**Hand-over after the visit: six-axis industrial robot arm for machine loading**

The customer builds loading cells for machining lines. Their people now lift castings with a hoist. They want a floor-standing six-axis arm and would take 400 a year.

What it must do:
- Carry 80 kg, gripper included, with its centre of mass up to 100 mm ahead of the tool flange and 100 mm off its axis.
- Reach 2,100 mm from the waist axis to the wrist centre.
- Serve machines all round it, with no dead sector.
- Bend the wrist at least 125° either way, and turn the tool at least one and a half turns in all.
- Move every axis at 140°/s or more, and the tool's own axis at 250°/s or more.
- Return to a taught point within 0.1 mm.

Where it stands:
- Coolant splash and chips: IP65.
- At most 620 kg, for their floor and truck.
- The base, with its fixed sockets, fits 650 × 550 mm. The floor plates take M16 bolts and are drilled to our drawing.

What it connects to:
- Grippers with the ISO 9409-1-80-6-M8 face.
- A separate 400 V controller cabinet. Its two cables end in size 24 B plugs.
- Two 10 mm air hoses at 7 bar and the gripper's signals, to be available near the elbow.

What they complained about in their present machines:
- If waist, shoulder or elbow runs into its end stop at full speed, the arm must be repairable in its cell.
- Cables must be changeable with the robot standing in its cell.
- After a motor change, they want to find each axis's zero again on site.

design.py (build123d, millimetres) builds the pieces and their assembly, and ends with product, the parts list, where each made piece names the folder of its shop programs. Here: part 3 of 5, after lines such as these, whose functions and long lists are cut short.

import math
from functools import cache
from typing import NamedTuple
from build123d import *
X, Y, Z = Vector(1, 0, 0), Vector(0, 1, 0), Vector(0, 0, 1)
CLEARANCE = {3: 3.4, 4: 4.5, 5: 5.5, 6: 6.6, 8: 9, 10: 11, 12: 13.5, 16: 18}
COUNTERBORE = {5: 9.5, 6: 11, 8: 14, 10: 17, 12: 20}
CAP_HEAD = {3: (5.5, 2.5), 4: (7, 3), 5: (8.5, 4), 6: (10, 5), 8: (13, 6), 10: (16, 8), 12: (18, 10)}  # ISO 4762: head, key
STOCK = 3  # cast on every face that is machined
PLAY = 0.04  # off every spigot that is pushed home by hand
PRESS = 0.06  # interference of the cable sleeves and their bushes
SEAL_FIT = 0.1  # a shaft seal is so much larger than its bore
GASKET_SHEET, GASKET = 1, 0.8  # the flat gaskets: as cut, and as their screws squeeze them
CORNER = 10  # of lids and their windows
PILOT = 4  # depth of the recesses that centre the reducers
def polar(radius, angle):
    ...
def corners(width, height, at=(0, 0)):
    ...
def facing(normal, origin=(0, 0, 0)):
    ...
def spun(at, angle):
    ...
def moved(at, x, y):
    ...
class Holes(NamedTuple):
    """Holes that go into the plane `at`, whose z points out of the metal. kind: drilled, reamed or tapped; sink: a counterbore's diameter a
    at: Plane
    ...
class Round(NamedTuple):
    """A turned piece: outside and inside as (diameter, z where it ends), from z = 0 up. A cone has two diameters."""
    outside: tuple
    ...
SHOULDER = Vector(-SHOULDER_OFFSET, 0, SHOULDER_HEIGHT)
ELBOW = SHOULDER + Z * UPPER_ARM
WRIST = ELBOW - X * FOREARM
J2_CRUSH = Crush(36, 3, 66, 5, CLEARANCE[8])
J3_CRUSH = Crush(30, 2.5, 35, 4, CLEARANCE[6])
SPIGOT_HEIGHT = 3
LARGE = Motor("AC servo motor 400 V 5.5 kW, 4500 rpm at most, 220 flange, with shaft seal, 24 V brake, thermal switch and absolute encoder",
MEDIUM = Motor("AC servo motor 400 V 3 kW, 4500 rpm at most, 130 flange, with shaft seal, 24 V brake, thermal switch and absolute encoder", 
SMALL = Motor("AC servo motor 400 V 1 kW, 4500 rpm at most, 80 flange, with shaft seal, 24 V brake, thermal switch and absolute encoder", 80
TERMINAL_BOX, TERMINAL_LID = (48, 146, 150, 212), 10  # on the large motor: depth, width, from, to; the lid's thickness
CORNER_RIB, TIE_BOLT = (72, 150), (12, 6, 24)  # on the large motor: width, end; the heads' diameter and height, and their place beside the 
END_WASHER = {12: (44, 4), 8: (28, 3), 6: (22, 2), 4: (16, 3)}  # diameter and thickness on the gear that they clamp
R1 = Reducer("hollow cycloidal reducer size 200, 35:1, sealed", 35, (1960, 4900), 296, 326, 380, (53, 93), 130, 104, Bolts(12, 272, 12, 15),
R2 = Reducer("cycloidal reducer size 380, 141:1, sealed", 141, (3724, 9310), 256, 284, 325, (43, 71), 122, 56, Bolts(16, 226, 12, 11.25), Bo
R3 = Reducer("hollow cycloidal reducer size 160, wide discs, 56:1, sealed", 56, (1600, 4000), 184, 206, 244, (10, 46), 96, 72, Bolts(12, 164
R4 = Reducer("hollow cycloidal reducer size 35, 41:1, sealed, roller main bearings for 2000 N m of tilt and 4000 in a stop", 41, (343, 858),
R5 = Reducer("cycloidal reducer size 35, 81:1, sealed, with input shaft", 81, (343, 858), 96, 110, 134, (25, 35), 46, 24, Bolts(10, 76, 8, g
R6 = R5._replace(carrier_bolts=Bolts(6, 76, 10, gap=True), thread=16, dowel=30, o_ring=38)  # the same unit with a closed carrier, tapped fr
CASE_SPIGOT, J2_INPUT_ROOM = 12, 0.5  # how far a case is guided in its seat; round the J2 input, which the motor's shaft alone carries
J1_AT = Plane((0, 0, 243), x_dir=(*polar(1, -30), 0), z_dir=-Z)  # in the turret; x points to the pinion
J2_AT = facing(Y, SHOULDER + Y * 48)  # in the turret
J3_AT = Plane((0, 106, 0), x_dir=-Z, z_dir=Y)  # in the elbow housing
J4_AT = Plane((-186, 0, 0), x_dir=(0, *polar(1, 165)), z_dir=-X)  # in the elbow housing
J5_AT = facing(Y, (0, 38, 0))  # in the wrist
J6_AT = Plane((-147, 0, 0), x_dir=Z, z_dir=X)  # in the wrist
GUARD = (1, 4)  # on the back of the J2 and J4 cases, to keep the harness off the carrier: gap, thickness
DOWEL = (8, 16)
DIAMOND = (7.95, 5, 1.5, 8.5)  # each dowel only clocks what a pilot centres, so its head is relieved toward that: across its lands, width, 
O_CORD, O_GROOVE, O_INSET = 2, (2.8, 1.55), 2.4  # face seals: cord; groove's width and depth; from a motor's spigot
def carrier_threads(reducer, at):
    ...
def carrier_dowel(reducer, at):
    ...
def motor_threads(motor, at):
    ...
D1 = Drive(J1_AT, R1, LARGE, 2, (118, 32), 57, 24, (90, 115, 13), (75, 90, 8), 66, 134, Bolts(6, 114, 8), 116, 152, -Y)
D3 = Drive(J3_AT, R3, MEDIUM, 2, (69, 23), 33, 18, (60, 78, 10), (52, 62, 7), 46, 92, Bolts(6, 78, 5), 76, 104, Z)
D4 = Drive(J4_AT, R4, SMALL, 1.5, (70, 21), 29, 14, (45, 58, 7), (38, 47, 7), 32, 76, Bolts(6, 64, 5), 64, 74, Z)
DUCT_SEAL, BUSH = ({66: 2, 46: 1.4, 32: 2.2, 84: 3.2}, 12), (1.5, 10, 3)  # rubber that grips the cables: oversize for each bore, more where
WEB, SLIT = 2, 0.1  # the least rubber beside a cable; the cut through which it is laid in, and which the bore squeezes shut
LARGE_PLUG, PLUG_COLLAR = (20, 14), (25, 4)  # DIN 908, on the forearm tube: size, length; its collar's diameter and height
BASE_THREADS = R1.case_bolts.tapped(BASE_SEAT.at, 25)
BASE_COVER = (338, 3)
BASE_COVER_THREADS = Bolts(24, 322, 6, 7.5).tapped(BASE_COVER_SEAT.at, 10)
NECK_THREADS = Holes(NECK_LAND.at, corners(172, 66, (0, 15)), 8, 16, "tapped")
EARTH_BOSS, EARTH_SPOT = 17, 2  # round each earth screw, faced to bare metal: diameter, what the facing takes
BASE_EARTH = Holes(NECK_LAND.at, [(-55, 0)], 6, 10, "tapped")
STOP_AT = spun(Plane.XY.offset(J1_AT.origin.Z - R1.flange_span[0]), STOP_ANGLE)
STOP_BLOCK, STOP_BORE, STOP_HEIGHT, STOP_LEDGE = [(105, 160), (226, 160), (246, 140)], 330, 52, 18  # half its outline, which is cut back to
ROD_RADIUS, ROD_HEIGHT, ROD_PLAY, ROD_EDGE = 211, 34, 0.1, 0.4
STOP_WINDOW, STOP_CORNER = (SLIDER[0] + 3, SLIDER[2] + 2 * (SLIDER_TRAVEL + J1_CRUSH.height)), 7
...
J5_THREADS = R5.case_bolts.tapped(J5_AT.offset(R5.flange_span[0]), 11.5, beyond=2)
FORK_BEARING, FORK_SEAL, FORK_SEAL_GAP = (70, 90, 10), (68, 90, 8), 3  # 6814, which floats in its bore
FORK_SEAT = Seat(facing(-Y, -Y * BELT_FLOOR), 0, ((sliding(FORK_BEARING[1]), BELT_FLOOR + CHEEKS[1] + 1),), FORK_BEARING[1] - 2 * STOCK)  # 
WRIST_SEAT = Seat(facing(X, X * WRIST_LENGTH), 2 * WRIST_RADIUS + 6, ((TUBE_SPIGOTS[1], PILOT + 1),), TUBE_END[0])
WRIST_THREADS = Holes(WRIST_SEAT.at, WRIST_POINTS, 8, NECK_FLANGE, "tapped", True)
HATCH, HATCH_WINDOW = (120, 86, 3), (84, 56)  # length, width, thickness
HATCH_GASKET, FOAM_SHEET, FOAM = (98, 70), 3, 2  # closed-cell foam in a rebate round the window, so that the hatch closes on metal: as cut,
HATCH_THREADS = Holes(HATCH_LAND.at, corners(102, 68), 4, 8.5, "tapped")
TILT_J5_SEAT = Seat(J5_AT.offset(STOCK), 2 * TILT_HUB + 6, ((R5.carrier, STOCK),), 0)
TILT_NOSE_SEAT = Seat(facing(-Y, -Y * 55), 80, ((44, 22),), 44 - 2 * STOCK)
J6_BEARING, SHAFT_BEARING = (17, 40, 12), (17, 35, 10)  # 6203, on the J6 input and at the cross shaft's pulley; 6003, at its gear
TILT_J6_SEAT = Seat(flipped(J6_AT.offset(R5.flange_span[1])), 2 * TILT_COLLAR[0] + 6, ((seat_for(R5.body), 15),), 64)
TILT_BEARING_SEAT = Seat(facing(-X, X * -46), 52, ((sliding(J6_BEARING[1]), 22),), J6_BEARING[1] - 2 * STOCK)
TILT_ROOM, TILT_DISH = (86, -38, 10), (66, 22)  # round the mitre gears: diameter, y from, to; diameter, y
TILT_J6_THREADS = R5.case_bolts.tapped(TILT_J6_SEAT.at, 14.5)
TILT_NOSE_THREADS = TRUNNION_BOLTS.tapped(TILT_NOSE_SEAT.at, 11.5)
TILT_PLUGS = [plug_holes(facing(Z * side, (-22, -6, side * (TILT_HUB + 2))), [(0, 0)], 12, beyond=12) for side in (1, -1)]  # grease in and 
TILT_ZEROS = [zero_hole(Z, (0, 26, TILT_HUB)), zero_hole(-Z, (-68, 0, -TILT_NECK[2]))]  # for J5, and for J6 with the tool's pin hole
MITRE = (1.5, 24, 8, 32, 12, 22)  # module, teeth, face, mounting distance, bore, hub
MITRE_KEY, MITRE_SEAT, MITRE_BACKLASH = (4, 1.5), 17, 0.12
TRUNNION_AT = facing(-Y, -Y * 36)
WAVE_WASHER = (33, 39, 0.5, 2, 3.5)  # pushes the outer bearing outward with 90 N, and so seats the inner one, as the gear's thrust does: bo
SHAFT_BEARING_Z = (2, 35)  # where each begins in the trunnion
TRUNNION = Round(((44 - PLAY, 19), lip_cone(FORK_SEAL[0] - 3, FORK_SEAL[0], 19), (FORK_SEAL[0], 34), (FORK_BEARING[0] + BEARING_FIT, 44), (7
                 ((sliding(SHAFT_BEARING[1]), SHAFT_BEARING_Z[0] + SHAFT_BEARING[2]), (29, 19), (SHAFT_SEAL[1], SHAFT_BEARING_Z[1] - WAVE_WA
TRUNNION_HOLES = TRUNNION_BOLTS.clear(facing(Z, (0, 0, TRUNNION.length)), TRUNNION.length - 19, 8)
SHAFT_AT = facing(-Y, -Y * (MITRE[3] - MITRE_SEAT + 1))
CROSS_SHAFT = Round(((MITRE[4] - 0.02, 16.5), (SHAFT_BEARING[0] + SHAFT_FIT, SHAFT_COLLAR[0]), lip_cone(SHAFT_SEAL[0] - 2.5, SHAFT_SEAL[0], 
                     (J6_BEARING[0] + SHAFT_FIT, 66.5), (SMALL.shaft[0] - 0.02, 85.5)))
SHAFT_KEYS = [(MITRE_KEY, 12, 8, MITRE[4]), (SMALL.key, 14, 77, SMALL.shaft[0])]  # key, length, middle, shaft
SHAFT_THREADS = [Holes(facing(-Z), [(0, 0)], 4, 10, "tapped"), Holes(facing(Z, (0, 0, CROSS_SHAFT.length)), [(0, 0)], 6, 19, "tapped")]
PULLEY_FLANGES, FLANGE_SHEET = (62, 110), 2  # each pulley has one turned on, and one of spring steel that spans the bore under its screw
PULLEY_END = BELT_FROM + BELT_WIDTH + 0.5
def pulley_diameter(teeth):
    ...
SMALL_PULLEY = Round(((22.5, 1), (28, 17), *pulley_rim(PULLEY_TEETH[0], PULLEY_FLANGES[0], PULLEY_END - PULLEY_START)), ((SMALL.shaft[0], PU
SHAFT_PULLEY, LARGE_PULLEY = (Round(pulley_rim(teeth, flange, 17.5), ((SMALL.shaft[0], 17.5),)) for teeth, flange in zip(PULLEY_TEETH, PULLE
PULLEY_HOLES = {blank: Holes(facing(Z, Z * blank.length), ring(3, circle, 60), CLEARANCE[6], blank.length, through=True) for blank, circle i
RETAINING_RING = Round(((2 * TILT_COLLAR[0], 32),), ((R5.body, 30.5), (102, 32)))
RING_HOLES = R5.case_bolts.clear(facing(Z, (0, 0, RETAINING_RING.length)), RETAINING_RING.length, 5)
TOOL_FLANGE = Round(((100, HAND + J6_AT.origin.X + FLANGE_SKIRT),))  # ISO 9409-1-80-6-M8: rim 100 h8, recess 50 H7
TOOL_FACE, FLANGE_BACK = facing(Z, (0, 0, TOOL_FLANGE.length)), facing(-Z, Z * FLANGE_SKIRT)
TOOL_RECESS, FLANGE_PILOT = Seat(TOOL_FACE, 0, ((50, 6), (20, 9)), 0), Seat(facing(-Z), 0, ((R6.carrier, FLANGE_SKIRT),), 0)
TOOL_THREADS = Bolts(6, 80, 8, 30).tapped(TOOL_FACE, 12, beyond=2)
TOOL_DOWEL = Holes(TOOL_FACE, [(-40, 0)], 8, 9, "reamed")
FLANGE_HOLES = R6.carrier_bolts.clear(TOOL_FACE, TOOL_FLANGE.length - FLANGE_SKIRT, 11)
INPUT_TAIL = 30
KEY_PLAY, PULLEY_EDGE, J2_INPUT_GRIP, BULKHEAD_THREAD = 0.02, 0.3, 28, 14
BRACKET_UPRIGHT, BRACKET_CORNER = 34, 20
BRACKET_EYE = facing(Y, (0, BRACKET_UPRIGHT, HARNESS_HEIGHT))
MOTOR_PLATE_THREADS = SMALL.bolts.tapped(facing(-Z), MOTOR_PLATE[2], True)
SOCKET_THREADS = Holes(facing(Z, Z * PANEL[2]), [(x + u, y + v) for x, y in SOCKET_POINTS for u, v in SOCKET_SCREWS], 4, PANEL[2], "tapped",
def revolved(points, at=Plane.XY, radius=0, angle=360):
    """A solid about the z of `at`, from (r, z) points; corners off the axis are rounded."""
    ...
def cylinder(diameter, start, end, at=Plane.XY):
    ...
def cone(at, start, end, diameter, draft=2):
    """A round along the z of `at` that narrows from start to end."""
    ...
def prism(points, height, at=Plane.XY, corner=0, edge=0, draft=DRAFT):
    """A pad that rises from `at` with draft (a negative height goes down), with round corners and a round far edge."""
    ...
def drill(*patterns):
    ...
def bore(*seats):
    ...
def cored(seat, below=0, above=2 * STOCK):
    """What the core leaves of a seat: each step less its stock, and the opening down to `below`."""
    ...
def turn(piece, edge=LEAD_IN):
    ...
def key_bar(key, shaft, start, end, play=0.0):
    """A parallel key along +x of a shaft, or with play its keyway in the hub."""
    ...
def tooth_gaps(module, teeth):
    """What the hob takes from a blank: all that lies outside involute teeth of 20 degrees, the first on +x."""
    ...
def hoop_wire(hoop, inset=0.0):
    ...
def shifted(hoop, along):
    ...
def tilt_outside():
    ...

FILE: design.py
@cache
def tilt_room():
    with BuildPart() as part:
        add(revolved(corners(TILT_ROOM[0] / 2, TILT_ROOM[2] - TILT_ROOM[1], (TILT_ROOM[0] / 4, (TILT_ROOM[1] + TILT_ROOM[2]) / 2)), facing(Y), 5))
        add(cone(facing(Y), TILT_ROOM[2] - 1, TILT_DISH[1], TILT_DISH[0], 30))
        add(cylinder(J6_BEARING[1] + 2 * ALLOY_WALL, -TILT_BEARING_SEAT.at.origin.X - TILT_BEARING_SEAT.steps[0][1] + 1, 60, facing(-X)), mode=Mode.SUBTRACT)
        add(cored(TILT_J6_SEAT, TILT_BEARING_SEAT.at.origin.X - TILT_J6_SEAT.at.origin.X - STOCK, 25))
        add(cored(TILT_BEARING_SEAT, 30))
        add(cored(TILT_NOSE_SEAT, 25, 25))
    return part.part


def make_tilt_housing():
    with BuildPart() as part:
        add(tilt_outside())
        add(tilt_room(), mode=Mode.SUBTRACT)
        bore(TILT_J5_SEAT, TILT_NOSE_SEAT, TILT_J6_SEAT, TILT_BEARING_SEAT)
        drill(carrier_threads(R5, J5_AT), carrier_dowel(R5, J5_AT), TILT_J6_THREADS, TILT_NOSE_THREADS, *TILT_PLUGS, *TILT_ZEROS)
    return part.part


# ================================================================ turned pieces
def make_centre_gear(drive):
    with BuildPart() as part:
        turn(drive.wheel)
        extrude(tooth_gaps(drive.module, drive.teeth[0]), amount=drive.width, dir=Z, mode=Mode.SUBTRACT, clean=False)
        drill(drive.wheel_holes)
    return part.part


def make_pinion(drive):
    (_, hub), (_, length) = drive.pinion.outside
    with BuildPart() as part:
        turn(drive.pinion)
        extrude(Pos(0, 0, hub) * tooth_gaps(drive.module, drive.teeth[1]), amount=length - hub, dir=Z, mode=Mode.SUBTRACT)
        add(key_bar(drive.motor.key, drive.motor.shaft[0], 0, length, KEY_PLAY), mode=Mode.SUBTRACT)
    return part.part


def make_pinion_washer(drive):
    with BuildPart() as part:
        turn(drive.washer, PULLEY_EDGE)
        drill(Holes(facing(-Z), [(0, 0)], CLEARANCE[drive.motor.end_screw], drive.washer.length, through=True))
    return part.part


def make_cable_sleeve(drive):
    with BuildPart() as part:
        turn(drive.tube)
    return part.part


@cache
def make_pulley(blank, teeth):
    radius, depth = GROOVE
    (_, start), (_, end), _ = blank.outside[-3:]
    with BuildPart() as part:
        turn(blank, PULLEY_EDGE)
        with BuildSketch(Plane.XY.offset(start)):
            with PolarLocations(pulley_diameter(teeth) / 2 - depth + radius + 1.5, teeth):
                SlotCenterToCenter(3, 2 * radius)
        extrude(amount=end - start, mode=Mode.SUBTRACT)
        add(key_bar(SMALL.key, SMALL.shaft[0], 0, blank.length, KEY_PLAY), mode=Mode.SUBTRACT)
        if blank in PULLEY_HOLES:
            drill(PULLEY_HOLES[blank])
    return part.part


def make_trunnion():
    with BuildPart() as part:
        turn(TRUNNION)
        drill(TRUNNION_HOLES)
    return part.part


def shaft_key_at(key, middle, shaft):
    """The floor of a keyseat in the cross shaft; x runs along the shaft."""
    return Plane((shaft / 2 + key[1] - key[0], 0, middle), x_dir=Z, z_dir=X)


def make_cross_shaft():
    with BuildPart() as part:
        turn(CROSS_SHAFT)
        for key, length, middle, shaft in SHAFT_KEYS:
            with BuildSketch(shaft_key_at(key, middle, shaft)):
                SlotOverall(length, key[0])
            extrude(amount=key[0], mode=Mode.SUBTRACT)
        drill(*SHAFT_THREADS)
    return part.part


def make_retaining_ring():
    with BuildPart() as part:
        turn(RETAINING_RING)
        drill(RING_HOLES)
    return part.part


def make_tool_flange():
    with BuildPart() as part:
        turn(TOOL_FLANGE)
        bore(TOOL_RECESS, FLANGE_PILOT)
        drill(FLANGE_HOLES, TOOL_THREADS, TOOL_DOWEL, carrier_dowel(R6, FLANGE_BACK))
    return part.part


# ================================================================ sheet pieces and the board
def round_holes(points, diameter):
    with Locations(*points):
        Circle(diameter / 2, mode=Mode.SUBTRACT)


def make_connector_plate():
    with BuildPart() as part:
        with BuildSketch():
            RectangleRounded(PANEL[0], PANEL[1], 8)
            with Locations(*SOCKET_POINTS):
                RectangleRounded(SOCKET_BODY[0] + 1, SOCKET_BODY[1] + 1, 2, mode=Mode.SUBTRACT)
            round_holes(PANEL_THREADS.points, CLEARANCE[5])
            round_holes(AIR_INLETS, PORT_THREAD + 0.5)
        extrude(amount=PANEL[2])
        drill(SOCKET_THREADS)
    return part.part


def make_shoulder_cover():
    with BuildPart() as part:
        with BuildSketch():
            Circle(LOW_COVER[0] / 2)
            round_holes(LOW_COVER_BOLTS.points, CLEARANCE[5])
            round_holes([(x, -height) for height in ARM_FEET for x, _ in ARM_FOOT_THREADS.points], CLEARANCE[ARM_FOOT_THREADS.d])
            round_holes([(0, 0)], GROMMET[1])
        extrude(amount=LOW_COVER[1])
    return part.part


def make_harness_bracket():
    width, foot, height, thickness, radius = BRACKET
    outer = radius + thickness
    with BuildPart() as part:
        with BuildSketch(Plane.YZ) as section:
            Polygon((-foot / 2, 0), (BRACKET_UPRIGHT + thickness, 0), (BRACKET_UPRIGHT + thickness, height), (BRACKET_UPRIGHT, height), (BRACKET_UPRIGHT, thickness), (-foot / 2, thickness), align=None)
            fillet(section.vertices().sort_by_distance((BRACKET_UPRIGHT + thickness, 0))[0], outer)
            fillet(section.vertices().sort_by_distance((BRACKET_UPRIGHT, thickness))[0], radius)
        extrude(amount=width / 2, both=True)
        fillet(part.edges().filter_by(Axis.Y).group_by(Axis.Z)[-1], BRACKET_CORNER)
        drill(Holes(facing(Z, Z * thickness), BRACKET_THREADS.points, CLEARANCE[8], thickness, through=True), Holes(BRACKET_EYE.offset(thickness), [(0, 0)], GROMMET[1], thickness, through=True))
    return part.part


def make_base_cover():
    with BuildPart() as part:
        with BuildSketch():
            Circle(BASE_COVER[0] / 2)
            round_holes(BASE_COVER_THREADS.points, CLEARANCE[6])
        extrude(amount=BASE_COVER[1])
    return part.part


def make_hatch():
    with BuildPart() as part:
        with BuildSketch():
            RectangleRounded(HATCH[0], HATCH[1], CORNER)
            round_holes(HATCH_THREADS.points, CLEARANCE[4])
        extrude(amount=HATCH[2])
    return part.part


def make_gasket(outline, window, holes):
    with BuildPart() as part:
        with BuildSketch():
            RectangleRounded(outline[0], outline[1], CORNER)
            RectangleRounded(*window, CORNER, mode=Mode.SUBTRACT)
            round_holes(holes.points, CLEARANCE[holes.d])
        extrude(amount=GASKET_SHEET)
    return part.part


def make_hatch_gasket():
    with BuildPart() as part:
        with BuildSketch():
            RectangleRounded(*HATCH_GASKET, CORNER)
            RectangleRounded(*HATCH_WINDOW, CORNER, mode=Mode.SUBTRACT)
        extrude(amount=FOAM_SHEET)
    return part.part


def make_round_gasket(diameter, seat, holes):
    with BuildPart() as part:
        with BuildSketch():
            Circle(diameter / 2)
            Circle(seat.opening / 2, mode=Mode.SUBTRACT)
            round_holes(holes.points, CLEARANCE[holes.d])
        extrude(amount=GASKET_SHEET)
    return part.part


def seam_outlines():
    return [hoop_wire(shifted(COLLAR_HOOPS[-1], -STOCK), inset) for inset in (0, RIM_WIDTH)]


def make_seam_gasket():
    outline, window = seam_outlines()
    with BuildPart() as part:
        with BuildSketch():
            add(Face(outline, [window]))
            round_holes(COVER_POINTS, CLEARANCE[SEAM_THREADS.d])
        extrude(amount=GASKET_SHEET, dir=Z)
    return part.part


def make_side_gasket():
    with BuildPart() as part:
        with BuildSketch():
            with Locations((COVER_SPAN / 2, 0)):
                SlotCenterToCenter(COVER_SPAN, 2 * GASKET_RADIUS)
                SlotCenterToCenter(COVER_SPAN, 2 * WRIST_RIM, mode=Mode.SUBTRACT)
            round_holes(SIDE_POINTS, GASKET_HOLE)
        extrude(amount=GASKET_SHEET)
    return part.part


def make_motor_plate():
    with BuildPart() as part:
        with BuildSketch():
            RectangleRounded(MOTOR_PLATE[0], MOTOR_PLATE[1], 12)
            round_holes([(0, 0)], SMALL.spigot + 0.3)
            with Locations(*PLATE_SLOTS):
                SlotCenterToCenter(SLOT_TRAVEL, CLEARANCE[5], rotation=90, mode=Mode.SUBTRACT)
        extrude(amount=MOTOR_PLATE[2])
        drill(MOTOR_PLATE_THREADS)
    return part.part


def make_pulley_flange(diameter):
    with BuildPart() as part:
        with BuildSketch():
            Circle(diameter / 2)
            round_holes([(0, 0)], CLEARANCE[SMALL.end_screw])
        extrude(amount=FLANGE_SHEET)
    return part.part


def make_mitre_washer():
    diameter, thickness = END_WASHER[4]
    with BuildPart() as part:
        with BuildSketch():
            Circle(diameter / 2)
            round_holes([(0, 0)], CLEARANCE[4])
        extrude(amount=thickness)
    return part.part


def make_port_plate(points):
    with BuildPart() as part:
        with BuildSketch():
            RectangleRounded(PORT_PLATE[0], PORT_PLATE[1], 3)
            round_holes(points, PORT_THREAD + 0.5)
        extrude(amount=PORT_PLATE[2])
    return part.part


def make_battery_board():
    with BuildPart() as part:
        with BuildSketch():
            RectangleRounded(BOARD[0], BOARD[1], BOARD_CORNER)
            round_holes(BOARD_HOLES, 3.2)
            round_holes([Vector(x, y) + Vector(peg).rotate(Axis.Z, angle) for x, y, angle in BOARD_CELLS for peg in CELL_PEGS], 2.6)
        extrude(amount=BOARD[2])
    return part.part


# ================================================================ bought motors
def motor_frame(motor, start, end):
    """The motor's ribbed body between two depths behind its flange: bulged sides, and a channel at each screw."""
    half = motor.frame / 2 * (0.95 if motor is LARGE else 0.99)
    channel = CAP_HEAD[motor.bolts.size][0] / 2 * (1.75 if motor is LARGE else 1.25)
    with BuildPart() as part:
        with BuildSketch(Plane.XY.offset(-end)):
            if motor is LARGE:
                Circle(half - 0.5)
                with PolarLocations(0, 2, 45, 180):
                    Rectangle(motor.across_corners, CORNER_RIB[0])
            Rectangle(2 * half, 2 * half, mode=Mode.INTERSECT if motor is LARGE else Mode.ADD)
            Rectangle(motor.across_corners - 0.05 * motor.frame, motor.across_corners - 0.05 * motor.frame, rotation=45, mode=Mode.INTERSECT)
            with PolarLocations(motor.bolts.circle / 2 + 10, 4, 45):
                SlotCenterToCenter(20, 2 * channel, mode=Mode.SUBTRACT)
        extrude(amount=end - start)
    return part.part


def motor_plugs(motor):
    """The mouths of the power and the encoder socket; z points out of each."""
    if motor is LARGE:
        return facing(-X, (-motor.frame / 2 - 4, -38, -70)), facing(-X, (-68, -38, -motor.brake - 13))
    return facing(X, (motor.frame / 2 + 2, 0, -(motor.stack + motor.brake) / 2)), facing(X, (motor.encoder / 2 + 8, 0, 12 - motor.length))


@cache
def make_motor_stator(motor):
    with BuildPart() as part:
        with BuildSketch():
            Rectangle(motor.frame, motor.frame)
            Rectangle(motor.across_corners, motor.across_corners, rotation=45, mode=Mode.INTERSECT)
        extrude(amount=-motor.flange)
        add(motor_frame(motor, motor.flange, motor.stack))
        add(revolved([(0, 0), (motor.spigot / 2 - PLAY / 2, 0), (motor.spigot / 2 - PLAY / 2, SPIGOT_HEIGHT - 0.5), (motor.spigot / 2 - 0.5, SPIGOT_HEIGHT), (0, SPIGOT_HEIGHT)]))
        if motor is LARGE:
            add(cylinder(28, -28, 0, motor_plugs(motor)[0]))
        add(cylinder(0.5 * motor.frame + 1, -motor.flange - 6, -motor.stack), mode=Mode.SUBTRACT)
        add(cylinder(motor.collar[0] + 0.06, SPIGOT_HEIGHT, -motor.stack), mode=Mode.SUBTRACT)
        add(revolved(corners(*O_GROOVE, (motor.spigot / 2 + O_INSET, -O_GROOVE[1] / 2))), mode=Mode.SUBTRACT)
        drill(motor.bolts.clear(Plane.XY, motor.flange - 1))
    return part.part


@cache
def make_motor_brake(motor):
    power, _ = motor_plugs(motor)
    with BuildPart() as part:
        if motor is LARGE:
            (depth, width, start, end), side, (head, height, beside) = TERMINAL_BOX, motor.frame * 0.49, TIE_BOLT
            add([motor_frame(motor, motor.stack, CORNER_RIB[1]), cone(Plane.XY, -CORNER_RIB[1], -motor.brake, 0.94 * motor.frame)])
            add([cylinder(head, -CORNER_RIB[1], -CORNER_RIB[1] - height, moved(spun(Plane.XY, angle), motor.bolts.circle / 2 - 7, u * beside)) for angle in (45, 135, 225, 315) for u in (-1, 1)])
            for inset, last in ((1, end - TERMINAL_LID), (0, end)):
                first = start if inset else end - TERMINAL_LID
                add(prism(corners(depth - 2 * inset, width - 2 * inset, (side - depth / 2, 0)), first - last, Plane.XY.offset(-first), 7, 3 * (not inset), 0))
        else:
            add(motor_frame(motor, motor.stack, motor.brake))
            add(prism(corners(0.3 * motor.frame, 0.24 * motor.frame), -8, power, 2, draft=0))
        add(cylinder(motor.collar[0] + 0.06, 0, -motor.length), mode=Mode.SUBTRACT)
    return part.part


@cache
def make_motor_encoder(motor):
    _, plug = motor_plugs(motor)
    with BuildPart() as part:
        add(cylinder(motor.encoder, -motor.brake, -motor.length))
        fillet(part.faces().sort_by(Axis.Z)[0].edges(), 2)
        if motor is LARGE:
            add(prism(corners(110, 104), -26, Plane.XY.offset(-motor.brake), 9, 2, 0))
        add(cylinder(18 if motor is LARGE else 12, -16, 0, plug))
        add(cylinder(motor.collar[0] + 2, -motor.brake, -motor.brake - 14), mode=Mode.SUBTRACT)
    return part.part


@cache
def make_motor_rotor(motor):
    collar, (shaft, length) = motor.collar[0] / 2, motor.shaft
    core, front, back, tail = motor.frame / 4, -motor.flange - 6.1, 0.1 - motor.stack, -motor.brake - 12
    with BuildPart() as part:
        add(revolved([(0, tail), (collar, tail), (collar, back), (core, back), (core, front), (collar, front), (collar, motor.collar[1]), (shaft / 2 - 0.01, motor.collar[1]), (shaft / 2 - 0.01, length - 0.5), (shaft / 2 - 0.5, length), (0, length)]))
        add(key_bar(motor.key, shaft, motor.collar[1] + 3, length - 2))
        drill(end_thread(motor.end_screw, length))
    return part.part


def end_thread(size, length):
    return Holes(facing(Z, Z * length), [(0, 0)], size, 2.5 * size, "tapped")


# ================================================================ bought reducers
def reducer_rings(reducer):
    """Radii of the carrier and of the main bearings' outside; where the case begins, and the spans of the seal and the two bearings."""
    inner = reducer.carrier / 2
    start, width = PILOT + (0 if reducer in (R5, R6) else 3), reducer.bearing
    seal = (start + 0.5, start + 0.5 + round(width / 2.5))
    return inner, inner + round(0.3 * (reducer.body - reducer.carrier)), start, seal, [(seal[1] + 2, seal[1] + 2 + width), (reducer.length - 5 - width, reducer.length - 5)]


def case_holes(reducer):
    start, end = reducer.flange_span
    if reducer is R4:
        return reducer.case_bolts.tapped(facing(Z, Z * end), 18)
    return reducer.case_bolts.clear(facing(-Z, Z * start), end - start, 10 if reducer is R3 else 0)

def make_reducer_case(reducer):
    inner, outer, start, _, (first, second) = reducer_rings(reducer)
    (a, b), end = reducer.flange_span, max(reducer.length - 2, reducer.flange_span[1])
    body, flange, pins = (reducer.body - PLAY) / 2, reducer.flange / 2, (inner + outer) / 2
    guided = min(b + CASE_SPIGOT, end - 0.5)
    outside = {R1: [(body - 3, start), (body - 3, 36), (body, 37), (body, a), (flange - 6, a), (flange - 6, a + 2), (flange, a + 3), (flange, b), (body, b), (body, guided - 0.5), (body - 0.5, guided), (body - 0.5, end)],
               R4: [(body, start), (body, a), (flange, a + 1), (flange, 30), (flange - 1.5, 31), (flange - 1.5, 32), (flange, 33), (flange, b - 1), (flange - 1, b), (TUBE_SPIGOTS[0] / 2, b), (TUBE_SPIGOTS[0] / 2, reducer.length)]}
    plain = [(body - 0.5, start), (body, start + 0.5), (body, a), (flange - 1, a), (flange, a + 1), (flange, b - 1), (flange - 1, b), (body, b), (body, guided - 0.5), (body - 0.5, guided), (body - 0.5, end)]
    points = outside.get(reducer, plain)
    with BuildPart() as part:
        add(revolved([*points, (outer, points[-1][1]), (outer, second[0]), (pins, second[0]), (pins, first[1]), (outer, first[1]), (outer, start)]))
        if reducer in (R2, R4):
            back, hole = reducer.length + GUARD[0], (D4.hollow + 1 if reducer is R4 else COUNTERBORE[12] + 2) / 2
            rim = max(outer + 3, TUBE_SPIGOTS[0] / 2)
            add(revolved([(hole, back), (outer, back), (outer, reducer.length - 3), (rim, reducer.length - 3), (rim, back + GUARD[1]), (hole, back + GUARD[1])]))
            drill(Holes(facing(Z, Z * (back + GUARD[1])), reducer.carrier_bolts.points, COUNTERBORE[reducer.carrier_bolts.size], GUARD[1] - 0.5, through=True))
        drill(case_holes(reducer))
        if reducer is R1:
            drill(Holes(Plane(J1_AT.location.inverse() * STOP_AT.location), STOP_PIN_HOLES.points, STOP_PIN[0] + PIN_PLAY, STOP_PIN[1] - STOP_LEDGE + 1))
    return part.part


def make_reducer_carrier(reducer, bore):
    inner, outer, _, seal, (first, second) = reducer_rings(reducer)
    r, collar, hub, length = inner - PLAY / 2, (2 * inner + outer) / 3, reducer.hub / 2 + (J2_INPUT_ROOM if reducer is R2 else 0.03), reducer.length
    outside = [(r - 0.5, 0), (r, 0.5), (r, seal[1] + 0.5), (collar, seal[1] + 0.5), (collar, first[0] - 0.05), (r, first[0] - 0.05), (r, second[1] + 0.05), (collar, second[1] + 0.05), (collar, length)]
    inside = [(bore / 2, length), (bore / 2, length - 8), (hub, length - 8), (hub, 0.5 * length), (hub + 3, 0.5 * length), (hub + 3, 0.3 * length), (hub, 0.3 * length), (hub, 0)]
    with BuildPart() as part:
        add(revolved([*outside, *inside]))
        add(revolved(corners(*O_GROOVE, ((reducer.o_ring + O_CORD) / 2, O_GROOVE[1] / 2))), mode=Mode.SUBTRACT)
        drill(carrier_threads(reducer, facing(-Z)) if reducer is R6 else reducer.carrier_bolts.clear(facing(Z, Z * length), length, length - reducer.grip))
        drill(carrier_dowel(reducer, facing(-Z))._replace(depth=DOWEL[1] / 2 + 1))
    return part.part


def make_main_bearing(reducer):
    inner, outer, _, _, (first, _) = reducer_rings(reducer)
    with BuildPart() as part:
        add(revolved(corners(outer - inner, first[1] - first[0], ((inner + outer) / 2, (first[1] - first[0]) / 2))))
    return part.part


def make_output_seal(reducer):
    inner, outer, _, seal, _ = reducer_rings(reducer)
    return make_lip_seal(2 * inner, 2 * outer, seal[1] - seal[0], 0)


def input_core(reducer):
    """The outside of a reducer's input within its carrier, with the gear that drives the cranks as a plain band."""
    hub, length = reducer.hub / 2, reducer.length
    return [(hub, 0.3 * length + 0.05), (hub + 2.5, 0.3 * length + 0.05), (hub + 2.5, 0.5 * length - 0.05), (hub, 0.5 * length - 0.05), (hub, length - 8.5)]


def input_threads(drive):
    return drive.screws.tapped(facing(-Z, -Z * (drive.start + 3)), 11, True)


def make_hollow_input(drive):
    length = drive.reducer.length
    hub, bore, flange, top = drive.reducer.hub / 2, drive.hollow / 2, (drive.flange - PLAY) / 2, -drive.start - 3
    with BuildPart() as part:
        add(revolved([(bore, top), (flange - 0.5, top), (flange, top + 0.5), (flange, top + 11), (hub, top + 11), *input_core(drive.reducer), (bore + 3, length - 8.5), (bore + 3, length), (bore, length)]))
        drill(input_threads(drive))
    return part.part


def make_j2_input():
    start = J2_MOTOR_AT.origin.Y + LARGE.collar[1] - J2_AT.origin.Y
    socket = LARGE.shaft[1] - LARGE.collar[1] + 2
    with BuildPart() as part:
        add(revolved([(0, start), (R2.hub / 2, start), *input_core(R2), (INPUT_TAIL / 2, R2.length - 8.5), (INPUT_TAIL / 2, R2.length), (0, R2.length)]))
        add([cylinder(LARGE.shaft[0], start, start + socket), key_bar(LARGE.key, LARGE.shaft[0], start, start + socket, KEY_PLAY)], mode=Mode.SUBTRACT)
        drill(Holes(facing(Z, Z * R2.length), [(0, 0)], CLEARANCE[12], R2.length, sink=(COUNTERBORE[12], R2.length - start - socket - J2_INPUT_GRIP)))
    return part.part


def make_wrist_input(steps, key, thread):
    """The input shaft of a wrist reducer. steps: (diameter, z where it ends); the last one carries the key."""
    points, start = [], R5.length - 8.5
    for diameter, end in steps:
        points += [(diameter / 2, start), (diameter / 2, end)]
        start = end
    with BuildPart() as part:
        add(revolved([(0, 4), (R5.hub / 2, 4), *input_core(R5), *points, (0, start)]))
        add(key_bar(key, steps[-1][0] + 0.02, steps[-2][1] + 1, start - 1))
        drill(end_thread(thread, start))
    return part.part


# ================================================================ bought standard parts
@cache
def make_cap_screw(size, length):
    head, key = CAP_HEAD[size]
    tip = min(0.6, 0.12 * size)
    with BuildPart() as part:
        add(revolved([(0, -length), (size / 2 - tip, -length), (size / 2, tip - length), (size / 2, 0), (head / 2, 0), (head / 2, 0.9 * size), (0.44 * head, size), (0, size)]))
        with BuildSketch(Plane.XY.offset(size)):
            RegularPolygon(key / 2, 6, major_radius=False)
        extrude(amount=-0.55 * size, mode=Mode.SUBTRACT)
    return part.part


@cache
def make_washer_screw(size, length):
    """A cap screw with a captive washer; its length counts from the head."""
    diameter, thickness = SCREW_WASHER
    with BuildPart() as part:
        add([Pos(0, 0, thickness) * make_cap_screw(size, length), cylinder(diameter, 0, thickness)])
    return part.part


@cache
def make_set_screw(size, length):
    with BuildPart() as part:
        add(revolved([(0, -length), (0.35 * size, -length), (size / 2, 0.15 * size - length), (size / 2, 0), (0, 0)]))
        with BuildSketch():
            RegularPolygon(size / 4, 6, major_radius=False)
        extrude(amount=-0.4 * size, mode=Mode.SUBTRACT)
    return part.part


@cache
def make_button_screw(size, length):
    head, height, key = {4: (7.6, 2.2, 2.5), 6: (10.5, 3.3, 4)}[size]
    with BuildPart() as part:
        add(revolved([(0, -length), (0.4 * size, -length), (size / 2, 0.1 * size - length), (size / 2, 0), (head / 2, 0), (head / 2, 0.15 * height), (0.45 * head, 0.4 * height), (0.62 * key, height), (0, height)]))
        with BuildSketch(Plane.XY.offset(height)):
            RegularPolygon(key / 2, 6, major_radius=False)
        extrude(amount=-0.6 * height, mode=Mode.SUBTRACT)
    return part.part


@cache
def make_plug(size, length):
    with BuildPart() as part:
        add(cylinder(size, 0, -length))
        with BuildSketch():
            RegularPolygon(size / 4, 6, major_radius=False)
        extrude(amount=-length / 2, mode=Mode.SUBTRACT)
    return part.part


def make_collar_plug():
    (size, length), (collar, height) = LARGE_PLUG, PLUG_COLLAR
    with BuildPart() as part:
        add(revolved([(0, -length), (size / 2, -length), (size / 2, 0), (collar / 2, 0), (collar / 2, height - 0.5), (collar / 2 - 0.5, height), (0, height)]))
        with BuildSketch(Plane.XY.offset(height)):
            RegularPolygon(size / 4, 6, major_radius=False)
        extrude(amount=-length / 2, mode=Mode.SUBTRACT)
    return part.part


def make_wave_washer():
    bore, outside, thickness, fitted, _ = WAVE_WASHER
    rise = (fitted + 0.2 - thickness) / 2
    rims = [Edge.make_spline([Vector(*polar(d / 2, 15 * k), rise * (1 + math.cos(math.radians(45 * k)))) for k in range(24)], periodic=True) for d in (bore, outside)]
    with BuildPart() as part:
        add(Solid.extrude(Face.make_surface_from_curves(*rims), Z * thickness))
    return part.part


@cache
def make_ring(bore, outside, width):
    with BuildPart() as part:
        add(revolved(corners((outside - bore) / 2, width, ((outside + bore) / 4, width / 2))))
    return part.part


def races(bearing, play):
    """Where a bearing's rings meet: the row of balls is a plain band on the inner ring, in the outer ring's groove."""
    bore, outside, width = bearing
    land, balls = (bore + share * (outside - bore) + 2 * play for share in (0.32, 0.66))
    return (land, 0.3 * width - play), (balls, 0.7 * width + play), (land, width)


@cache
def make_inner_ring(bearing):
    with BuildPart() as part:
        turn(Round(races(bearing, 0), ((bearing[0], bearing[2]),)), 0.3)
    return part.part


@cache
def make_outer_ring(bearing):
    with BuildPart() as part:
        turn(Round(((bearing[1], bearing[2]),), races(bearing, 0.03)), 0.3)
    return part.part


def make_lip_seal(bore, outside, width, fit=SEAL_FIT):
    """Its open side, which faces what it holds back, is +z."""
    r, R = bore / 2, (outside + fit) / 2
    with BuildPart() as part:
        add(revolved([(R, 0), (R, width), (R - 0.3 * (R - r), width), (R - 0.3 * (R - r), 0.3 * width), (r + 0.4 * (R - r), 0.3 * width), (r + 0.3 * (R - r), 0.9 * width), (r, 0.8 * width), (r, 0.65 * width), (r + 0.2 * (R - r), 0)]))
    return part.part


@cache
def make_o_ring(radius):
    with BuildPart() as part:
        Torus(radius, O_CORD / 2)
    return part.part


@cache
def make_dowel(d, length):
    with BuildPart() as part:
        turn(Round(((d, length),)), min(0.1 * d, 1))
    return part.part


@cache
def make_diamond_pin():
    """Its head begins at z = 0 and bears along y."""
    across, width, land, length = DIAMOND
    flank = [(land / 2, -across / 2), (width / 2, 0), (land / 2, across / 2)]
    with BuildPart() as part:
        add(make_dowel(DOWEL[0] + PIN_PRESS, DOWEL[1]))
        with BuildSketch():
            Circle(DOWEL[0])
            Polygon(*flank, *((-x, -y) for x, y in flank), align=None, mode=Mode.SUBTRACT)
        extrude(amount=length, mode=Mode.SUBTRACT)
        add(revolved([(across / 2, 0), (across, 0), (across, length), (across / 2, length)]), mode=Mode.SUBTRACT)
    return part.part


def make_key(key, length):
    with BuildPart() as part:
        with BuildSketch():
            SlotOverall(length, key[0])
        extrude(amount=key[0])
    return part.part


def lead_holes(cables, start, end):
    """One tight hole for each cable, with a slit from it to the rim."""
    with BuildSketch(Plane.XY.offset(start)) as holes:
        for d, point in cables:
            with Locations(Pos(*point) * Rot(0, 0, math.degrees(math.atan2(point[1], point[0])))):
                Circle(d / 2)
                Rectangle(WRIST_SEAT.opening, SLIT, align=(Align.MIN, Align.CENTER))
    extrude(holes.sketch, end - start, Z, mode=Mode.SUBTRACT)


def make_duct_seal(bore, cables):
    oversize, thickness = DUCT_SEAL
    with BuildPart() as part:
        turn(Round(((bore + oversize[bore], thickness),)), 1)
        lead_holes(cables, 0, thickness)
    return part.part


def make_sleeve_bush(drive):
    """Lines the sleeve's free end, with a round mouth for the cables to bend over."""
    wall, length, collar = BUSH
    r, rim = drive.bore / 2, drive.tube.outside[-1][0] / 2
    with BuildPart() as part:
        with BuildSketch(Plane.XZ) as section:
            Polygon((r - wall, -length), (r - 0.4, -length), (r + PRESS / 2, 1 - length), (r + PRESS / 2, 0), (rim, 0), (rim, collar), (r - wall, collar), align=None)
            fillet(section.vertices().sort_by_distance((r - wall, collar))[0], collar)
        revolve(axis=Axis.Z)
    return part.part


def loom_block(clamp, length):
    """Stands on z = 0, and lies along y."""
    width, middle, top = clamp
    with BuildSketch(Plane.XZ) as section:
        Rectangle(width, middle + top, align=(Align.CENTER, Align.MIN))
        fillet(section.vertices() if clamp is BASE_CLAMP else section.vertices().group_by(Axis.Y)[-1], 12)
    extrude(section.sketch, length / 2, both=True)


def make_loom_clamp(clamp, cables):
    """A split block with one tight hole for each cable."""
    with BuildPart() as part:
        loom_block(clamp, CLAMP_LENGTH)
        drill(*(Holes(Plane.XZ.offset(CLAMP_LENGTH / 2), [point], d, CLAMP_LENGTH, through=True) for d, point in cables))
        drill(BASE_CLAMP_HOLES if clamp is BASE_CLAMP else ARM_FOOT_THREADS)
    return part.part


def make_arm_connector(cables, hoses):
    """A frame in which each cable of the base's harness is plugged to its fellow of the arm's. The hoses only pass through."""
    with BuildPart() as part:
        loom_block(ARM_CLAMP, CONNECTOR_LENGTH)
        for side in (1, -1):
            drill(*(Holes(facing(Y * side, (x, side * CONNECTOR_LENGTH / 2, z)), [(0, 0)], d + 1, 3) for d, (x, z) in cables))
        drill(*(Holes(Plane.XZ.offset(CONNECTOR_LENGTH / 2), [point], d + 1, CONNECTOR_LENGTH, through=True) for d, point in hoses))
        drill(ARM_FOOT_THREADS)
    return part.part


def make_grommet(sheet, cables=()):
    """Open for the whole loom, or closed but for one tight hole to each cable, and squeezed in its own."""
    outside, groove, bore, lip = GROMMET
    bore, groove, squeeze = (0, groove + 3, 0.9) if cables else (bore, groove, 0)
    with BuildPart() as part:
        add(revolved([(bore / 2, -lip), (outside / 2, -lip), (outside / 2, squeeze), (groove / 2, squeeze), (groove / 2, sheet - squeeze), (outside / 2, sheet - squeeze), (outside / 2, sheet + lip), (bore / 2, sheet + lip)]))
        if cables:
            lead_holes(cables, -lip, sheet + lip)
    return part.part


@cache
def make_socket():
    """Multi-pole panel socket with its keyed shroud."""
    with BuildPart() as part:
        add(prism(corners(*SOCKET[:2]), 4, corner=4, draft=0))
        add(prism(corners(SOCKET_BODY[0] + 6, SOCKET_BODY[1] + 8), SOCKET[2] - 4, Plane.XY.offset(4), 5, draft=0))
        add(prism(corners(*SOCKET_BODY[:2]), -SOCKET_BODY[2], corner=3, draft=0))
        add(prism(corners(*SOCKET_BODY[:2]), -16, Plane.XY.offset(SOCKET[2]), 3, draft=0), mode=Mode.SUBTRACT)
        add(prism(corners(6, 4, (20, SOCKET_BODY[1] / 2 - 1)), -16, Plane.XY.offset(SOCKET[2]), draft=0))
        drill(Holes(Plane.XY.offset(4), SOCKET_SCREWS, CLEARANCE[4], 4, through=True))
    return part.part


@cache
def make_socket_gasket():
    with BuildPart() as part:
        with BuildSketch():
            RectangleRounded(*SOCKET[:2], 4)
            RectangleRounded(*SOCKET_BODY[:2], 3, mode=Mode.SUBTRACT)
            round_holes(SOCKET_SCREWS, CLEARANCE[4])
        extrude(amount=GASKET_SHEET)
    return part.part


@cache
def make_bulkhead(bore):
    """Push-in air union or round signal socket on an M16 x 1.5 thread."""
    with BuildPart() as part:
        add(revolved([(4, -BULKHEAD_THREAD), (PORT_THREAD / 2, -BULKHEAD_THREAD), (PORT_THREAD / 2, 0), (9.5, 0), (9.5, 12), (8, 14), (bore / 2, 14), (bore / 2, 2), (4, 2)]))
        with BuildSketch():
            RegularPolygon(11, 6, major_radius=False)
            Circle(8.5, mode=Mode.SUBTRACT)
        extrude(amount=5)
    return part.part


@cache
def make_lock_nut():
    with BuildPart() as part:
        with BuildSketch():
            RegularPolygon(11, 6, major_radius=False)
            Circle(PORT_THREAD / 2, mode=Mode.SUBTRACT)
        extrude(amount=5)
    return part.part


@cache
def make_mitre_gear():
    """Straight mitre gear; its apex is the origin and its hub lies toward +z."""
    module, teeth, face, mounting, bore, hub = MITRE
    cone, angle = module * teeth / math.sqrt(2), 45
    virtual = teeth * math.sqrt(2)
    pitch, base = module * virtual / 2, module * virtual / 2 * math.cos(math.radians(20))
    involute = lambda r: math.tan(a := math.acos(min(base / r, 1))) - a
    gap = lambda h: math.sqrt(2) * ((math.pi * module / 2 + MITRE_BACKLASH) / (2 * pitch) - involute(pitch) + involute(pitch + h))
    place = lambda h, turn, size: Vector((cone + h) / math.sqrt(2) * math.cos(turn), (cone + h) / math.sqrt(2) * math.sin(turn), (cone - h) / math.sqrt(2)) * size
    heights = [-1.25 * module, -0.5 * module, 0.3 * module, 1.3 * module]
    small = (cone - face) / cone
    section = lambda size: Wire.make_polygon([(p := place(h, side * gap(h), size)) - Vector(1, 0, 1).normalized() * (p.dot(Vector(1, 0, 1).normalized()) - cone * size) for side in (-1, 1) for h in heights[::-side]])
    blank = [place(module, 0, 1), place(-2.2 * module, 0, 1), place(-2.2 * module, 0, small), place(module, 0, small)]
    with BuildPart() as part:
        add(revolved([(0, mounting - MITRE_SEAT), (blank[2].X - 0.5, mounting - MITRE_SEAT), (blank[3].X, blank[3].Z), (blank[0].X, blank[0].Z), (blank[1].X, blank[1].Z), (hub / 2, blank[1].Z), (hub / 2, mounting), (0, mounting)]))
        space = Solid.make_loft([section(small - 0.12), section(1.05)], ruled=True)
        add([Rot(0, 0, 360 * (k + 0.5) / teeth) * space for k in range(teeth)], mode=Mode.SUBTRACT)
        add([cylinder(bore, 0, mounting), key_bar(MITRE_KEY, bore, 0, mounting, KEY_PLAY)], mode=Mode.SUBTRACT)
    return part.part


def make_belt(span, teeth):
    """A toothed belt, drawn by its back: one pulley at the origin, the small one at `span` along x."""
    with BuildPart() as part:
        with BuildSketch():
            for grow, mode in ((BELT_THICKNESS, Mode.ADD), (0.02, Mode.SUBTRACT)):
                large, small = pulley_diameter(teeth) / 2 + grow, pulley_diameter(PULLEY_TEETH[0]) / 2 + grow
                angle = math.degrees(math.acos((large - small) / span))
                with BuildLine() as path:
                    far, near = CenterArc((span, 0), small, -angle, 2 * angle), CenterArc((0, 0), large, angle, 360 - 2 * angle)
                    Line(far @ 1, near @ 0)
                    Line(near @ 1, far @ 0)
                make_face(mode=mode)
        extrude(amount=BELT_WIDTH)
    return part.part


# ================================================================ where things go
GROUND, IN_ARM, IN_ELBOW, IN_WRIST = Location(), Pos(SHOULDER), Pos(ELBOW), Pos(WRIST)
IN_COVER, IN_TUBE = IN_ELBOW * SEAM.offset(GASKET).location, IN_ELBOW * TUBE_AT.location
AT_J1, AT_J2, AT_J3, AT_J4, AT_J5, AT_J6 = (link * at.location for link, at in ((GROUND, J1_AT), (GROUND, J2_AT), (IN_ELBOW, J3_AT), (IN_ELBOW, J4_AT), (IN_WRIST, J5_AT), (IN_WRIST, J6_AT)))
HOLLOW = {"J1": (D1, GROUND), "J3": (D3, IN_ELBOW), "J4": (D4, IN_ELBOW)}
REDUCERS = {"J1": (R1, AT_J1), "J2": (R2, AT_J2), "J3": (R3, AT_J3), "J4": (R4, AT_J4), "J5": (R5, AT_J5), "J6": (R6, AT_J6)}
MOTOR_AT = {"J1": D1.motor_at.location, "J2": J2_MOTOR_AT.location, "J3": IN_ELBOW * D3.motor_at.location, "J4": IN_ELBOW * D4.motor_at.location, "J5": IN_WRIST * J5_MOTOR_AT.location, "J6": IN_WRIST * J6_MOTOR_AT.location}
ROTOR_AT = MOTOR_AT | {"J2": MOTOR_AT["J2"] * Rot(0, 0, 180)} | {axis: link * drive.rotor_at.location for axis, (drive, link) in HOLLOW.items()}
MOTORS = {"J1": (LARGE, "Large", 1), "J2": (LARGE, "Large", 2), "J3": (MEDIUM, "Medium", 1), "J4": (SMALL, "Small", 1), "J5": (SMALL, "Small", 2), "J6": (SMALL, "Small", 3)}
J5_INPUT = ((21, R5.length + 1), (SMALL.shaft[0] - 0.02, R5.length + 13)), SMALL.key, 6
J6_INPUT = ((21, 103), (J6_BEARING[0], 114.5), (MITRE[4] - 0.02, 131)), MITRE_KEY, 4
AT_J6_INPUT = AT_J6 * Rot(0, 0, 180 / MITRE[1])
AT_SHAFT, AT_TRUNNION = IN_WRIST * SHAFT_AT.location, IN_WRIST * TRUNNION_AT.location
AT_MITRES = [IN_WRIST * facing(-Y).location, AT_J6_INPUT * Pos(0, 0, -J6_AT.origin.X) * Rot(180, 0, 0)]
AT_PULLEYS = [ROTOR_AT[axis] * Pos(0, 0, SMALL.collar[1]) for axis in ("J5", "J6")]
AT_SHAFT_PULLEY, AT_LARGE_PULLEY = (IN_WRIST * facing(way, way * (PULLEY_END - LARGE_PULLEY.length)).location for way in (-Y, Y))
AT_PULLEY_FLANGES = [*(place * Pos(0, 0, SMALL_PULLEY.length) for place in AT_PULLEYS), *(place * Pos(0, 0, LARGE_PULLEY.length) for place in (AT_SHAFT_PULLEY, AT_LARGE_PULLEY))]
AT_SHAFT_BEARINGS = [AT_TRUNNION * Pos(0, 0, z) for z in SHAFT_BEARING_Z]
AT_J6_BEARINGS = [AT_J6_INPUT * Pos(0, 0, J6_INPUT[0][0][1]), AT_SHAFT_BEARINGS[1]]
AT_BRACKET, AT_SHOULDER_COVER = BRACKET_LAND.at.location, IN_ARM * LOW_COVER_SEAT.at.offset(GASKET).location
AT_SLEEVES = {axis: REDUCERS[axis][1] * Pos(0, 0, -drive.sleeve_depth) for axis, (drive, _) in HOLLOW.items()}
AT_WRIST_SEAL = IN_WRIST * WRIST_SEAT.at.offset(-2 * PILOT - DUCT_SEAL[1]).location
AT_BASE_CLAMP = BASE_CLAMP_AT.location
AT_ARM_CONNECTOR, AT_ARM_CLAMP = (AT_SHOULDER_COVER * Rot(180, 0, 0) * Pos(0, height) for height in ARM_FEET)
AT_SLIDER = STOP_AT.location * ROD_AT.location
AT_CRUSH_TUBES = [AT_SLIDER * Rot(0, angle, 0) * Pos(0, 0, -STOP_WINDOW[1] / 2) for angle in (0, 180)]
AT_J2_CUPS, AT_J3_CUPS = [at.location for at in J2_CUP_AT], [IN_ARM * at.location for at in J3_CUP_AT]
AT_FORK_BEARING = IN_WRIST * FORK_SEAT.at.offset(-FORK_BEARING[2]).location
AT_PORTS = [IN_COVER * at.offset(PORT_PLATE[2]).location * Pos(*point) for at, holes in zip(PORT_AT, PORT_THREADS) for point in holes.points]
AT_INLETS = [PLATE_AT.offset(PANEL[2]).location * Pos(*point) for point in AIR_INLETS]
AT_SOCKETS = [PLATE_AT.offset(PANEL[2]).location * Pos(*point) for point in SOCKET_POINTS]
AT_LID = LID_AT.offset(GASKET).location
AT_EARTHS = [link * holes.at.offset(-EARTH_SPOT * bool(holes.sink)).location * Pos(*holes.points[0]) for link, holes in ((GROUND, EARTH_THREAD), (GROUND, BASE_EARTH), (IN_ARM, ARM_EARTH))]
AT_BOARD = AT_LID * BOARD_THREADS.at.location


def lift(z):
    return Pos(0, 0, z)


def places(link, holes, height=0.0):
    return [link * holes.at.offset(height).location * Pos(*point) for point in holes.points]


class Screws(NamedTuple):
    """A set of like screws: where their heads bear, and the body that carries them."""
    size: int
    length: int
    places: list
    body: str
    head: str = "cap"  # or button, or washer: a cap screw with a captive washer


def into(link, holes, grip, length, body, head="cap"):
    return Screws(holes.d, length, places(link, holes, grip), body, head)


def carrier_screws(axis, length, body):
    reducer, at = REDUCERS[axis]
    return into(at, carrier_threads(reducer, Plane.XY), reducer.grip, length, body)


def gear_screws(axis, length):
    drive, _ = HOLLOW[axis]
    return into(REDUCERS[axis][1], input_threads(drive), drive.wheel_holes.depth - drive.wheel_holes.sink[1], length, f"{axis} gear")


def motor_screws(axis, length, body):
    motor = MOTORS[axis][0]
    return into(MOTOR_AT[axis], motor_threads(motor, Plane.XY), motor.flange, length, body)


def pinion_end(axis):
    drive, _ = HOLLOW[axis]
    return ROTOR_AT[axis] * lift(drive.motor.collar[1] + drive.pinion.length)


def pinion_washer(axis):
    drive, _ = HOLLOW[axis]
    return pinion_end(axis) * lift(-drive.washer.outside[0][1]) * make_pinion_washer(drive)


def pinion_screw(axis, length):
    size = MOTORS[axis][0].end_screw
    return Screws(size, length, [pinion_end(axis) * lift(END_WASHER[size][1])], f"{axis} rotor")


def flange_depth(reducer):
    return reducer.flange_span[1] - reducer.flange_span[0]


AT_MITRE_WASHERS = [place * lift(MITRE[3] - MITRE_SEAT) * Rot(180, 0, 0) for place in AT_MITRES]
# Screws that turn with a shaft, and those whose threads go through to the outside, are set with a sealing thread locker. The pulley screws are tightened to 4 N m.
# The screws of the reducers, tube, wrist, ring and flange are class 12.9. In aluminium they engage two diameters, and M5 is tightened to 7 N m, M8 to 30 and M10 to 60.
SCREWS = {
    "J1 case screw": into(GROUND, BASE_THREADS._replace(points=[point for point in BASE_THREADS.points if STOP_AT.x_dir.dot(Vector(point)) < STOP_BLOCK[0][0]]), flange_depth(R1), 60, "base"),
    "Stop screw": into(STOP_AT.location, STOP_HOLES._replace(d=BASE_THREADS.d), 0, 80, "base"),
    "Base clamp screw": into(GROUND, BASE_CLAMP_THREADS, CLAMP_LENGTH, 35, "base"),
    "Base cover screw": into(GROUND, BASE_COVER_THREADS, GASKET + BASE_COVER[1], 12, "base", "button"),
    "Box screw": into(GROUND, NECK_THREADS, GASKET + BOX_HOLES.depth, 20, "base"),
    "Connector plate screw": into(GROUND, PANEL_THREADS, GASKET + PANEL[2], 14, "base"),
    "Socket screw": into(PLATE_AT.location, SOCKET_THREADS, GASKET + 4, 10, "base"),
    "Earth screw": Screws(EARTH_THREAD.d, 10, [place * lift(EARTH_LUG[2] + EARTH_WASHER[2]) for place in AT_EARTHS[:2]], "base"),
    "Lid screw": into(GROUND, LID_THREADS, GASKET + LID[2] - LID_HOLES.sink[1], 35, "base"),
    "Board screw": into(AT_LID, BOARD_THREADS, BOARD[2], 6, "base"),
    "J1 carrier screw": carrier_screws("J1", 90, "turret"),
    "J1 gear screw": gear_screws("J1", 20),
    "J1 motor screw": motor_screws("J1", 35, "turret"),
    "J1 pinion screw": pinion_screw("J1", 45),
    "Bracket screw": into(GROUND, BRACKET_THREADS, BRACKET[3], 16, "turret"),
    "J2 cup screw": Screws(J2_CUP_THREADS[0].d, 16, [place * lift(J2_CRUSH.foot) for place in AT_J2_CUPS], "turret"),
    "J2 carrier screw": carrier_screws("J2", 90, "turret"),
    "J2 motor screw": motor_screws("J2", 35, "turret"),
    "J2 input screw": into(MOTOR_AT["J2"], end_thread(12, LARGE.shaft[1]), J2_INPUT_GRIP + 2, 55, "J2 rotor"),
    "J2 case screw": into(IN_ARM, ARM_J2_THREADS, flange_depth(R2), 45, "upper arm"),
    "Arm earth screw": Screws(ARM_EARTH.d, 10, [AT_EARTHS[2] * lift(EARTH_LUG[2] + EARTH_WASHER[2])], "upper arm"),
    "Arm clamp screw": Screws(ARM_FOOT_THREADS.d, 12, [place for foot in (AT_ARM_CONNECTOR, AT_ARM_CLAMP) for place in places(foot, ARM_FOOT_THREADS, LOW_COVER[1])], "upper arm", "button"),

    "J3 cup screw": Screws(J3_CUP_THREADS[0].d, 10, [place * lift(J3_CRUSH.foot) for place in AT_J3_CUPS], "upper arm"),
    "Shoulder cover screw": into(IN_ARM, LOW_COVER_THREADS, GASKET + LOW_COVER[1], 12, "upper arm"),
    "Elbow cover screw": into(IN_ARM, TOP_COVER_THREADS, GASKET + TOP_COVER[1] - TOP_COVER_HOLES.sink[1], 16, "upper arm"),
    "J3 case screw": into(IN_ARM, ARM_J3_THREADS, flange_depth(R3) - case_holes(R3).sink[1], 40, "upper arm"),
    "J3 carrier screw": carrier_screws("J3", 90, "elbow"),
    "J3 gear screw": gear_screws("J3", 16),
    "J3 motor screw": motor_screws("J3", 25, "elbow"),
    "J3 pinion screw": pinion_screw("J3", 35),
    "J4 carrier screw": carrier_screws("J4", 65, "elbow"),
    "J4 gear screw": gear_screws("J4", 12),
    "J4 motor screw": motor_screws("J4", 16, "elbow"),
    "J4 pinion screw": pinion_screw("J4", 25),
    "Ribbed cover screw": into(IN_ELBOW, SEAM_THREADS, GASKET + COVER_GRIP, 20, "elbow"),
    "Tube screw": into(AT_J4, case_holes(R4), TUBE_FLANGE[1], 30, "forearm", "washer"),
    "Wrist screw": into(IN_WRIST, WRIST_THREADS, TUBE_END[1], 40, "forearm", "washer"),
    "J5 case screw": into(IN_WRIST, J5_THREADS, flange_depth(R5), 20, "forearm"),
    "J5 motor screw": motor_screws("J5", 14, "forearm"),
    "J6 motor screw": motor_screws("J6", 14, "forearm"),
    "J5 plate screw": into(IN_WRIST, PLATE_THREADS[0], MOTOR_PLATE[2], 16, "forearm"),
    "J6 plate screw": into(IN_WRIST, PLATE_THREADS[1], MOTOR_PLATE[2], 16, "forearm"),
    "Far cover screw": into(IN_WRIST, SIDE_THREADS[0], GASKET + SIDE_HOLES.depth, 20, "forearm"),
    "Near cover screw": into(IN_WRIST, SIDE_THREADS[1], GASKET + SIDE_HOLES.depth, 20, "forearm"),
    "Hatch screw": into(IN_WRIST, HATCH_THREADS, HATCH[2], 10, "forearm", "button"),
    "J5 carrier screw": carrier_screws("J5", 55, "tilt"),
    "Trunnion screw": into(IN_WRIST, TILT_NOSE_THREADS, TRUNNION_HOLES.depth - TRUNNION_HOLES.sink[1], 30, "tilt"),
    "Ring screw": into(IN_WRIST, TILT_J6_THREADS, flange_depth(R5) + RING_HOLES.depth - RING_HOLES.sink[1], 50, "tilt"),
    "Flange screw": into(AT_J6, carrier_threads(R6, facing(-Z)), FLANGE_HOLES.depth - FLANGE_HOLES.sink[1], 20, "flange"),
    "Pulley screw": Screws(6, 20, [place * lift(FLANGE_SHEET) for place in AT_PULLEY_FLANGES], "", "button"),
    "Mitre screw": Screws(4, 10, [place * lift(END_WASHER[4][1]) for place in AT_MITRE_WASHERS], "", "button"),
}
AT_SET_SCREWS = [places(tube, SET_THREAD, SET_SCREW[1] - SET_THREAD.depth - ROD_PLAY / 2)[0] for tube in AT_CRUSH_TUBES]
GREASE_PLUGS = [link * holes.at.location for link, plugs in ((GROUND, TURRET_PLUGS), (IN_ELBOW, ELBOW_PLUGS), (IN_WRIST, TILT_PLUGS)) for holes in plugs]


def screws(name):
    s = SCREWS[name]
    make = {"cap": make_cap_screw, "button": make_button_screw, "washer": make_washer_screw}[s.head]
    return [place * make(s.size, s.length) for place in s.places]


def gear_seal(axis):
    drive, link = HOLLOW[axis]
    return link * drive.wheel_at.location * lift(drive.wheel.inside[0][1]) * make_lip_seal(*drive.seal)


def sleeve_bush(axis):
    drive, _ = HOLLOW[axis]
    return AT_SLEEVES[axis] * lift(drive.tube.length) * make_sleeve_bush(drive)


def main_bearings(*axes):
    bearing = make_main_bearing(REDUCERS[axes[0]][0])
    return [REDUCERS[axis][1] * lift(start) * bearing for axis in axes for start, _ in reducer_rings(REDUCERS[axis][0])[4]]


def output_seal(axis):
    reducer, at = REDUCERS[axis]
    return at * lift(reducer_rings(reducer)[3][0]) * make_output_seal(reducer)


def carrier_o_ring(axis):
    reducer, at = REDUCERS[axis]
    return at * lift(O_GROOVE[1] / 2) * make_o_ring((reducer.o_ring + O_CORD) / 2)


def motor_o_ring(axis):
    return MOTOR_AT[axis] * lift(-O_GROOVE[1] / 2) * make_o_ring(MOTORS[axis][0].spigot / 2 + O_INSET)


def carrier_dowel_at(axis):
    reducer, at = REDUCERS[axis]
    return places(at, carrier_dowel(reducer, Plane.XY), -DOWEL[1] / 2)[0]


# ---------------------------------------------------------------- the harness's way: (body, point, direction)
# The cables are made for 360 degrees of twist a metre, and run in a braided sheath from the base clamp to the elbow. Each joint twists a free length between two grips, which are closed at the middle of its range:
# J1 760 from the base clamp round a loop to the sleeve seal, J2 700 on to the shoulder grommet, J3 970 from the arm clamp to its sleeve seal, and J4 1400, most of it a coil that winds and unwinds.
# There are two ready-made harnesses, which meet in the arm connector behind the shoulder cover, and either is changed on the standing robot. Each lead ends in a keyed plug, 28 across at the large motors and 18 at most elsewhere.
# The plugs pass the sleeves and the open grommet one after the other; the clamps are split, and the seals slit, to go on from the side.
BASE_LOOP, LOOP_HEIGHT, RISE = 58, 55, 56  # radius and height of the loop in the base; radius of the bend into the sleeve
COIL = (40, 4, 25, 340)  # in the forearm tube: radius, turns, pitch, start from J3
LEADS = {"J2 power": 18, "J1 power": 13, "J1 encoder": 5.5, "J6 encoder": 5.5, "J5 encoder": 5.5, "J4 encoder": 5.5, "J3 encoder": 5.5, "J3 power": 10, "tool signals": 6, "air 2": 10,
         "J4 power": 7, "air 1": 10, "J5 power": 7, "J6 power": 7, "arm earth": 4, "J2 encoder": 5.5}  # diameters, in their order round the loom


def lay(bore, start, leaving=(), loom=LEADS):
    """The places of the leads that stay in a loom: side by side round a bore from the angle `start`, each one web inside its rim."""
    radii = {name: (bore - LEADS[name]) / 2 - WEB for name in loom if name not in leaving}
    shares = {name: (LEADS[name] + WEB) / radius for name, radius in radii.items()}
    step, spots = 360 / sum(shares.values()), {}
    for name, share in shares.items():
        spots[name], start = polar(radii[name], start + step * share / 2), start + step * share
    return spots


IN_BASE = lay(D1.bore, 250)
IN_SHOULDER = lay(GROMMET[2] + 2, 270, ("J1 power", "J1 encoder", "J2 power", "J2 encoder"))
PAST_SHOULDER = lay(D3.bore, 260, ("arm earth",), IN_SHOULDER)
HOSES = ("air 1", "air 2")  # in one length each, between push-in unions
PLUGGED = [name for name in PAST_SHOULDER if name not in HOSES]
PAST_ELBOW = lay(26, 60, loom=[name for name in LEADS if name[:2] in ("J5", "J6")])


def run(loom, *points):
    return [(*point, loom) for point in points]


def through(body, place, length, direction):
    """The two ends of a straight length with its middle at `place`."""
    return [(body, place + direction * (side * length / 2), direction) for side in (-1, 1)]


def coil():
    radius, turns, pitch, start = COIL
    quarters = [(k, *polar(radius, 90 * k)) for k in range(4 * turns + 1)]
    wound = [("elbow" if k <= 2 * turns else "forearm", ELBOW + (-start - pitch * k / 4, y, z), (-pitch / math.tau, -z, y)) for k, y, z in quarters]
    return [("elbow", ELBOW + (24 - start, 17, -26), (-0.6, 0.8, -0.1)), *wound, ("forearm", ELBOW + (-start - pitch * turns - 24, 17, 26), (-0.6, -0.8, -0.1))]
